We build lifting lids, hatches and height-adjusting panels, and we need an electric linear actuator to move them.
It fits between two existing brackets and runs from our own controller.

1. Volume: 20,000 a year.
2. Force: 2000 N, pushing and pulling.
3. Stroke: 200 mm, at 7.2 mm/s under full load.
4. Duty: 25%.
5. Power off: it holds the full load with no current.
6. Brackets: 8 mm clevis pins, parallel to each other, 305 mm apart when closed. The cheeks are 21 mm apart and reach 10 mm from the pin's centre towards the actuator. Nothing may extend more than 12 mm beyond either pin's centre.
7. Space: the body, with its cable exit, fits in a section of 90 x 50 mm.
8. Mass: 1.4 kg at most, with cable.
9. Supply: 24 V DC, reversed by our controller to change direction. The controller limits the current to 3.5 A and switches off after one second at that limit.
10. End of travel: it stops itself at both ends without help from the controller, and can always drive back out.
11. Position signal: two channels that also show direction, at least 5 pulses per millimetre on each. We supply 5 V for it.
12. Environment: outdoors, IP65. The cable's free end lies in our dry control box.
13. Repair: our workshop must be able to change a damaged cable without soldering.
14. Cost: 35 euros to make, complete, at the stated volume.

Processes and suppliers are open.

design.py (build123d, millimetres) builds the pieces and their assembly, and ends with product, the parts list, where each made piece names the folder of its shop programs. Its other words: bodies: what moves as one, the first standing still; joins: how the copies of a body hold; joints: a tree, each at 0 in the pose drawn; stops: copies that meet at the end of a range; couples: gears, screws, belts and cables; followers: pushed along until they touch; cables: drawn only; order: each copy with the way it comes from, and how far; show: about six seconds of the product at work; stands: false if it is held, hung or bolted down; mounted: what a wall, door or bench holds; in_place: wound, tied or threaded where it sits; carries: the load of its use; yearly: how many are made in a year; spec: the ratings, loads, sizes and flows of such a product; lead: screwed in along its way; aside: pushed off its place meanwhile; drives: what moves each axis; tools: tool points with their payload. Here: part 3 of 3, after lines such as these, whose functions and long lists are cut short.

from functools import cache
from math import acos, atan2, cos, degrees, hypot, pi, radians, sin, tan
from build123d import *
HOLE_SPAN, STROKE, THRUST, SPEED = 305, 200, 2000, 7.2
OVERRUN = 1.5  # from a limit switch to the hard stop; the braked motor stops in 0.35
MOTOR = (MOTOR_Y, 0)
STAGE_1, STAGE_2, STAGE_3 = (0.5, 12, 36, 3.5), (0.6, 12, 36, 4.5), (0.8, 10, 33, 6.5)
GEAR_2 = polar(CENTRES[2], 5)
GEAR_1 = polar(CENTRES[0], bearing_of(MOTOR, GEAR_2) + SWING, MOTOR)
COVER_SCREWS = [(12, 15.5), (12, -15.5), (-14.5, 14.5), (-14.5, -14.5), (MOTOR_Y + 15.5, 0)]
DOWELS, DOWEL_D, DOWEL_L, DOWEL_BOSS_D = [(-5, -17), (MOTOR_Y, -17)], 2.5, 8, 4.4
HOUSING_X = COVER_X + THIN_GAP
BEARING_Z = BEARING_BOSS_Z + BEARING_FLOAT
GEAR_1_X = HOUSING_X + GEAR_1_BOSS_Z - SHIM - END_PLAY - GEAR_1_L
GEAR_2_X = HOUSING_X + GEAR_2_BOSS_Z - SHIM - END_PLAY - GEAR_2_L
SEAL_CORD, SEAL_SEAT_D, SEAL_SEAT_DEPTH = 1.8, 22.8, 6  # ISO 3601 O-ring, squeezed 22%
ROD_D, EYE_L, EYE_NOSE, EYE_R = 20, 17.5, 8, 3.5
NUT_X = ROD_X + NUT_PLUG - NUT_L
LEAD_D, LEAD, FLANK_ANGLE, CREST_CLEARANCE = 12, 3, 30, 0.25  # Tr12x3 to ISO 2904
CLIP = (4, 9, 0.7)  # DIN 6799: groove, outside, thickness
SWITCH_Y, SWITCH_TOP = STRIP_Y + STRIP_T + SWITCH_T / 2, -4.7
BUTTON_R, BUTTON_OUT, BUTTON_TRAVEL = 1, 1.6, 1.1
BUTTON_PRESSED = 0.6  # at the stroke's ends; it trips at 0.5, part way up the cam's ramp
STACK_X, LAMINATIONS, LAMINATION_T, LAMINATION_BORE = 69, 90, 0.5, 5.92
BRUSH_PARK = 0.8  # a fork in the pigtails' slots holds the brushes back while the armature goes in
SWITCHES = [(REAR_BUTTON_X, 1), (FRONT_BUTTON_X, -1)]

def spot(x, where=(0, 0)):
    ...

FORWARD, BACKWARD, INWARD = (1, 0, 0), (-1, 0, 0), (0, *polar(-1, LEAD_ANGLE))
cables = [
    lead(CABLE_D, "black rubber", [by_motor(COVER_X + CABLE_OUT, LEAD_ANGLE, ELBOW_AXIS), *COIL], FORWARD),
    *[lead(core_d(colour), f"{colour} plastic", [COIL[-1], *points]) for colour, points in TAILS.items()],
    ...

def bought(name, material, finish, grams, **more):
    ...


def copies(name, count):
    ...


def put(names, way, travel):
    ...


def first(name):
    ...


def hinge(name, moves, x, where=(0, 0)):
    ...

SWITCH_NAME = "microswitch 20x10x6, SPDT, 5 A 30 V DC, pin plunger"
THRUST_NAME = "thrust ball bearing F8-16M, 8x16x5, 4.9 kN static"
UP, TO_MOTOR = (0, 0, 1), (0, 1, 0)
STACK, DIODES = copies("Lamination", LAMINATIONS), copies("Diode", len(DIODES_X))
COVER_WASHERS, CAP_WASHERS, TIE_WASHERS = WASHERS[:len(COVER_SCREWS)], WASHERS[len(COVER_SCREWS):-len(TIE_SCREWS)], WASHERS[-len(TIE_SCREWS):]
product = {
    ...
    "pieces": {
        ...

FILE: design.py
        "Nut washer": {"bought": "ISO7089 M6"},
        "Sealing washer": bought("soft aluminium sealing washer 3.2x5.5x0.5", "aluminium 1050-H14", "aluminium", 0.02),
        "Wave washer": bought("bearing preload wave washer 9.5x12.7x0.15, 1.5 free, 15 N", "spring steel", "steel", 0.07, flexible=True),
        "Dowel": {"bought": f"ISO2338 {DOWEL_D}x{DOWEL_L}"},
        "Tip clip": {"bought": f"DIN6799 {CLIP[0]}"},
        "Gear shim": bought("shim washer DIN 988 3x6x0.2", "spring steel", "steel", 0.03),
        "Thrust shim": bought("hardened shim washer 7x10.5x0.5", "spring steel", "steel", 0.2),
        "Setting shim": bought("shim washer DIN 988 8x14x0.3", "spring steel", "steel", 0.25),
        "Eye shim": bought("laminated shim washer 16.2x19.6, leaves of 0.025", "stainless steel 304", "stainless steel", 0.2),
        "Screw bearing inner": {"bought": "BEARING 607"},
        "Screw bearing outer": {"bought": "BEARING 607"},
        "Motor bearing inner": {"bought": "BEARING 695"},
        "Motor bearing outer": {"bought": "BEARING 695"},
        "Thrust race": bought(THRUST_NAME, "bearing steel 100Cr6", "steel", 2.5),
        "Thrust seat": bought(THRUST_NAME, "bearing steel 100Cr6", "steel", 1.5),
        "Rod seal": {"bought": f"ORING {ROD_D}x{SEAL_CORD}", "material": "rubber NBR"},
        "Limit switch": bought(SWITCH_NAME, "PBT-GF30", "#8a3a22 plastic", 1.6),
        "Switch button": bought(SWITCH_NAME, "acetal (POM)", "white plastic", 0.05),
        "Diode": bought("rectifier diode BY550-600, 5 A 600 V, DO-201", "bakelite", "black plastic", 1.1),
        "Field magnet": bought("ferrite arc magnet Y30H-2, 35.3x27.8x52, 110 degrees", "ferrite", "dark grey plastic", 29),
        "Winding": bought("enamelled copper wire 0.4 mm, 12 coils of 28 turns, 1.6 ohm, for 24 V 52 W", "copper", "copper", 53),
        "Commutator": bought("hook commutator, 12 segments, 12x6x10.5", "copper", "copper", 5),
        "Brush": bought("carbon brush 4x5 with pigtail", "graphite", "dark grey plastic", 0.4),
        "Ring magnet": bought("bonded ferrite ring magnet 12x6x3, two poles across", "ferrite", "dark grey plastic", 0.9),
        "Motor socket": bought("keyed header Molex Nano-Fit, 2 x 3 poles, 6.5 A", "PA6", "black plastic", 0.6),
        "Motor plug": bought("keyed crimp plug Molex Nano-Fit, 2 x 3 poles, 6.5 A", "PA6", "black plastic", 0.6),
        "Switch socket": bought("keyed surface-mount header Molex Nano-Fit, 3 poles, 6.5 A", "PA6", "white plastic", 0.4),
        "Switch plug": bought("keyed crimp plug Molex Nano-Fit, 3 poles, 6.5 A", "PA6", "white plastic", 0.3),
        # Its opening temperature is set from the duty test
        "Thermal switch": bought("bimetal thermal switch 15x6.3x3.2, normally closed, plastic case, 5 A 30 V DC", "PBT-GF30", "black plastic", 0.8),
        "Cable end": bought("PVC cable, 2 x 0.5 and 4 x 0.14 mm2", "PVC", "black rubber", 1),
    },
    "bodies": {
        "frame": ["Gear housing-1"],
        "rod": ["Rod-1", "Eye shim-1", "Rod eye-1", "Drive nut-1", "Slider-1"],
        "lead screw": ["Lead screw-1", "Output gear-1", "Nut washer-1", "Lock nut-1", "Screw bearing inner-1", "Thrust shim-1", "Setting shim-1", *copies("Thrust race", 2), "Tip guide-1", "Tip clip-1"],
        "second gear": ["Second gear-1"],
        "first gear": ["First gear-1"],
        "rotor": ["Motor shaft-1", "Motor pinion-1", *STACK, "Winding-1", "Commutator-1", "Ring magnet-1", *copies("Motor bearing inner", 2)],
        "rear button": ["Switch button-1"],
        "front button": ["Switch button-2"],
    },
    "joins": [
        *[[name, "Gear housing-1", "press"] for name in ("First axle-1", "Second axle-1", *copies("Dowel", 2))],
        ["Rod bush-1", "Front cap-1", "press"],
        ["Cable elbow-1", "Cable end-1", "overmould"],
        *[[name, "Rod-1", "glue"] for name in ("Drive nut-1", "Rod eye-1")],  # thread locker, on threads that are tight on their shoulders; it also seals the eye
        *[[name, "Switch strip-1", "glue"] for name in (*copies("Limit switch", 2), *DIODES)],
        *[[name, "Motor can-1", "glue"] for name in copies("Field magnet", 2)],
        # The stack and the commutator sit on a knurl; the bearings' k5 seats are drawn at their nominal size
        *[[name, "Motor shaft-1", "press"] for name in (*STACK, "Commutator-1", "Motor pinion-1", *copies("Motor bearing inner", 2))],
        ["Winding-1", "Lamination-1", "tie"],  # wound through the slots of the epoxy-coated stack, fused to the commutator's hooks and varnished
        ["Ring magnet-1", "Motor shaft-1", "glue"],
        ["Motor socket-1", "Brush board-1", "solder"],
        ["Switch socket-1", "Brush board-1", "solder"],
        ["Thermal switch-1", "Brush board-1", "solder"],
        # The plugs are pushed home by hand, and held by their latches
        ["Motor plug-1", "Motor socket-1", "press"],
        ["Switch plug-1", "Switch socket-1", "press"],
    ],
    "joints": [
        {"name": "stroke", "type": "slide", "on": "frame", "moves": "rod", "at": spot(HOLE_SPAN), "axis": list(FORWARD), "range": [-OVERRUN, STROKE + OVERRUN]},
        hinge("screw", "lead screw", HOUSING_X + BEARING_Z),
        hinge("second gear", "second gear", GEAR_2_X, GEAR_2),
        hinge("first gear", "first gear", GEAR_1_X, GEAR_1),
        hinge("motor", "rotor", STACK_X, MOTOR),
        *[{"name": name, "type": "slide", "on": "frame", "moves": name, "at": spot(x, (SWITCH_Y, SWITCH_TOP)), "axis": list(UP), "range": [-pressed, BUTTON_TRAVEL - pressed]}
          for name, (x, _), pressed in zip(("rear button", "front button"), SWITCHES, (BUTTON_PRESSED, 0))],
    ],
    "stops": [
        {"joint": "stroke", "at": -OVERRUN, "between": ["Slider-1", "Gear housing-1"]},
        {"joint": "stroke", "at": STROKE + OVERRUN, "between": ["Slider-1", "Rod bush-1"]},
    ],
    # Gears, screw, nut and seal run in lithium grease
    "couples": [
        {"follows": "screw", "drive": "stroke", "ratio": -360 / LEAD, "between": ["Lead screw-1", "Drive nut-1"]},
        {"follows": "second gear", "drive": "screw", "ratio": -STAGE_3[2] / STAGE_3[1], "between": ["Second gear-1", "Output gear-1"]},
        {"follows": "first gear", "drive": "second gear", "ratio": -STAGE_2[2] / STAGE_2[1], "between": ["First gear-1", "Second gear-1"]},
        {"follows": "motor", "drive": "first gear", "ratio": -STAGE_1[2] / STAGE_1[1], "between": ["Motor pinion-1", "First gear-1"]},
    ],
    "followers": [
        {"joint": "rear button", "between": ["Switch button-1", "Slider-1"], "toward": -1},
        {"joint": "front button", "between": ["Switch button-2", "Slider-1"], "toward": -1},
    ],
    # 672 conductors in 0.4 mWb give 0.043 N m/A: 0.12 N m at 3 A and 4100 rpm, 0.142 N m at 3.5 A; through 29.7 to 1 at 85%, 3.0 and 3.6 N m.
    # The peak is at a friction of 0.15. Only thread friction holds the screw; the motor shaft still lacks its brake
    "drives": [{"joint": "stroke", "by": ["Field magnet-1", "Winding-1"], "rated": THRUST, "peak": 2600, "speed": SPEED, "brake": False}],
    "tools": [{"on": "Rod eye-1", "at": spot(HOLE_SPAN), "payload_kg": 200}],
    "cables": cables,
    "order": [
        first("Gear housing-1"),
        put(["First axle-1", "Second axle-1", *copies("Dowel", 2)], BACKWARD, 22),
        {"group": "screw", "steps": [first("Lead screw-1"), put("Setting shim-1", BACKWARD, 48), put(["Thrust seat-2", "Thrust race-2"], BACKWARD, 48)]},
        put("@screw", FORWARD, 55),
        put(["Thrust seat-1", "Thrust race-1"], BACKWARD, 40),
        put("Thrust shim-1", BACKWARD, 35),
        put(["Screw bearing inner-1", "Screw bearing outer-1"], BACKWARD, 35),
        {**put("Drive nut-1", FORWARD, 237), "lead": LEAD, "at": spot(NUT_X)},
        put("Tip guide-1", FORWARD, 10),
        put("Tip clip-1", (0, -1, 0), 10),
        put("Socket gasket-1", FORWARD, 245),
        {"group": "switches", "steps": [
            first("Switch strip-1"),
            put(["Limit switch-1", "Switch button-1"], TO_MOTOR, 10),
            put(["Limit switch-2", "Switch button-2"], TO_MOTOR, 10),
            put(DIODES, TO_MOTOR, 10)]},
        {"group": "tube", "steps": [first("Guide tube-1"), put("@switches", FORWARD, 230)]},
        put("@tube", FORWARD, 245),  # the switch plug goes ahead of it, through the socket's window
        put(copies("Tube screw", 4), BACKWARD, 40),
        {**put("Slider-1", FORWARD, 235), "aside": {"Switch button-2": [0, 0, BUTTON_TRAVEL]}},  # its cam pushes the front button in as it passes
        put("Rod-1", FORWARD, 225),  # the slider holds the nut while the rod is screwed on
        {"group": "cap", "steps": [first("Front cap-1"), put("Rod seal-1", BACKWARD, 10), put("Rod bush-1", BACKWARD, 10), put("Cap gasket-1", BACKWARD, 15)]},
        put("@cap", FORWARD, 28),
        put(CAP_WASHERS, FORWARD, 8),
        put(copies("Cap screw", 4), FORWARD, 20),
        {"group": "eye", "steps": [first("Rod eye-1"), put("Eye shim-1", BACKWARD, 12)]},
        put("@eye", FORWARD, 12),  # a split collet holds the rod
        {"group": "stack", "steps": [first(STACK[0]), *[put(name, FORWARD, 5) for name in STACK[1:]]]},  # stacked on bars that line up the slots
        {"group": "armature", "steps": [
            first("Motor shaft-1"),
            put("@stack", FORWARD, 70),  # in one stroke, to the collar
            put("Commutator-1", BACKWARD, 32),  # its hooks are set to the slots by the same bars
            {"put": ["Winding-1"], "in_place": "wound"},
            put("Ring magnet-1", BACKWARD, 22),
            # The shaft stands on its bare tail for these two, and on its nose for the last; each bearing is pressed by its inner ring
            put(["Motor bearing inner-1", "Motor bearing outer-1"], BACKWARD, 18),
            put("Motor pinion-1", BACKWARD, 10),
            put(["Motor bearing inner-2", "Motor bearing outer-2"], FORWARD, 10)]},
        {"group": "brush gear", "steps": [
            first("Brush holder-1"),
            put(copies("Brush", 2), BACKWARD, 10),
            put(copies("Brush spring", 2), BACKWARD, 10),
            put("Brush board-1", BACKWARD, 10),
            put(["Motor socket-1", "Switch socket-1", "Thermal switch-1"], BACKWARD, 10)]},
        {"group": "stator", "steps": [first("Motor can-1"), put(copies("Field magnet", 2), FORWARD, 70)]},
        {"group": "tail", "steps": [first("Tail cap-1"), put("Motor gasket-2", BACKWARD, 8), put("Wave washer-1", BACKWARD, 15)]},
        {"group": "motor", "steps": [
            first("Motor plate-1"),
            put("Motor gasket-1", FORWARD, 10),
            put("@brush gear", FORWARD, 15),
            put(copies("Holder screw", 2), FORWARD, 15),
            # Pinion and front bearing pass between the parked brushes, and the bearing slips into its seat
            {**put("@armature", FORWARD, 30), "aside": {"Brush-1": [0, 0, BRUSH_PARK], "Brush-2": [0, 0, -BRUSH_PARK]}},
            put("@stator", FORWARD, 100),
            put("@tail", FORWARD, 15),  # it slips over the rear bearing
            put(TIE_WASHERS, FORWARD, 12),
            put(copies("Tie screw", 2), FORWARD, 95),
            put("Plate gasket-1", BACKWARD, 12)]},
        put("@motor", FORWARD, 30),
        put(copies("Motor screw", 2), BACKWARD, 15),
        put("Switch plug-1", BACKWARD, 15),  # its leads are laid in the duct, which the retainer closes
        put("Bearing retainer-1", BACKWARD, 30),
        put(copies("Retainer screw", 2), BACKWARD, 12),
        put(["Gear shim-1", "Gear shim-2"], BACKWARD, 20),
        put("First gear-1", BACKWARD, 22),
        put("Second gear-1", BACKWARD, 22),
        put(["Gear shim-3", "Gear shim-4"], BACKWARD, 8),
        put("Output gear-1", BACKWARD, 25),
        put("Nut washer-1", BACKWARD, 12),
        put("Lock nut-1", BACKWARD, 12),
        put("Cover gasket-1", BACKWARD, 25),
        {"group": "cord", "steps": [first("Cable end-1"), {"put": ["Cable elbow-1"], "in_place": "poured"}]},  # injection moulded over it
        put("Motor plug-1", BACKWARD, 15),
        put("@cord", BACKWARD, 15),
        put("Rear cover-1", BACKWARD, 30),
        put(COVER_WASHERS, BACKWARD, 8),
        put(copies("Cover screw", len(COVER_SCREWS)), BACKWARD, 25),
    ],
    "show": [{"move": {"stroke": STROKE}, "seconds": 3, "steady": True}, {"move": {"stroke": 0}, "seconds": 3, "steady": True}],
    "carries": [{"on": ["Rod eye-1"], "newtons": THRUST, "way": list(BACKWARD)}],
    "stands": False,
    "mounted": ["Rear cover-1"],
    "spec": {
        "grams": 1200,
        "volts": 24, "watts": 72, "ip": 65,
        "loads": [{"on": "Rod eye-1", "newtons": THRUST, "way": list(way), "at": spot(HOLE_SPAN)} for way in (FORWARD, BACKWARD)],
    },
}
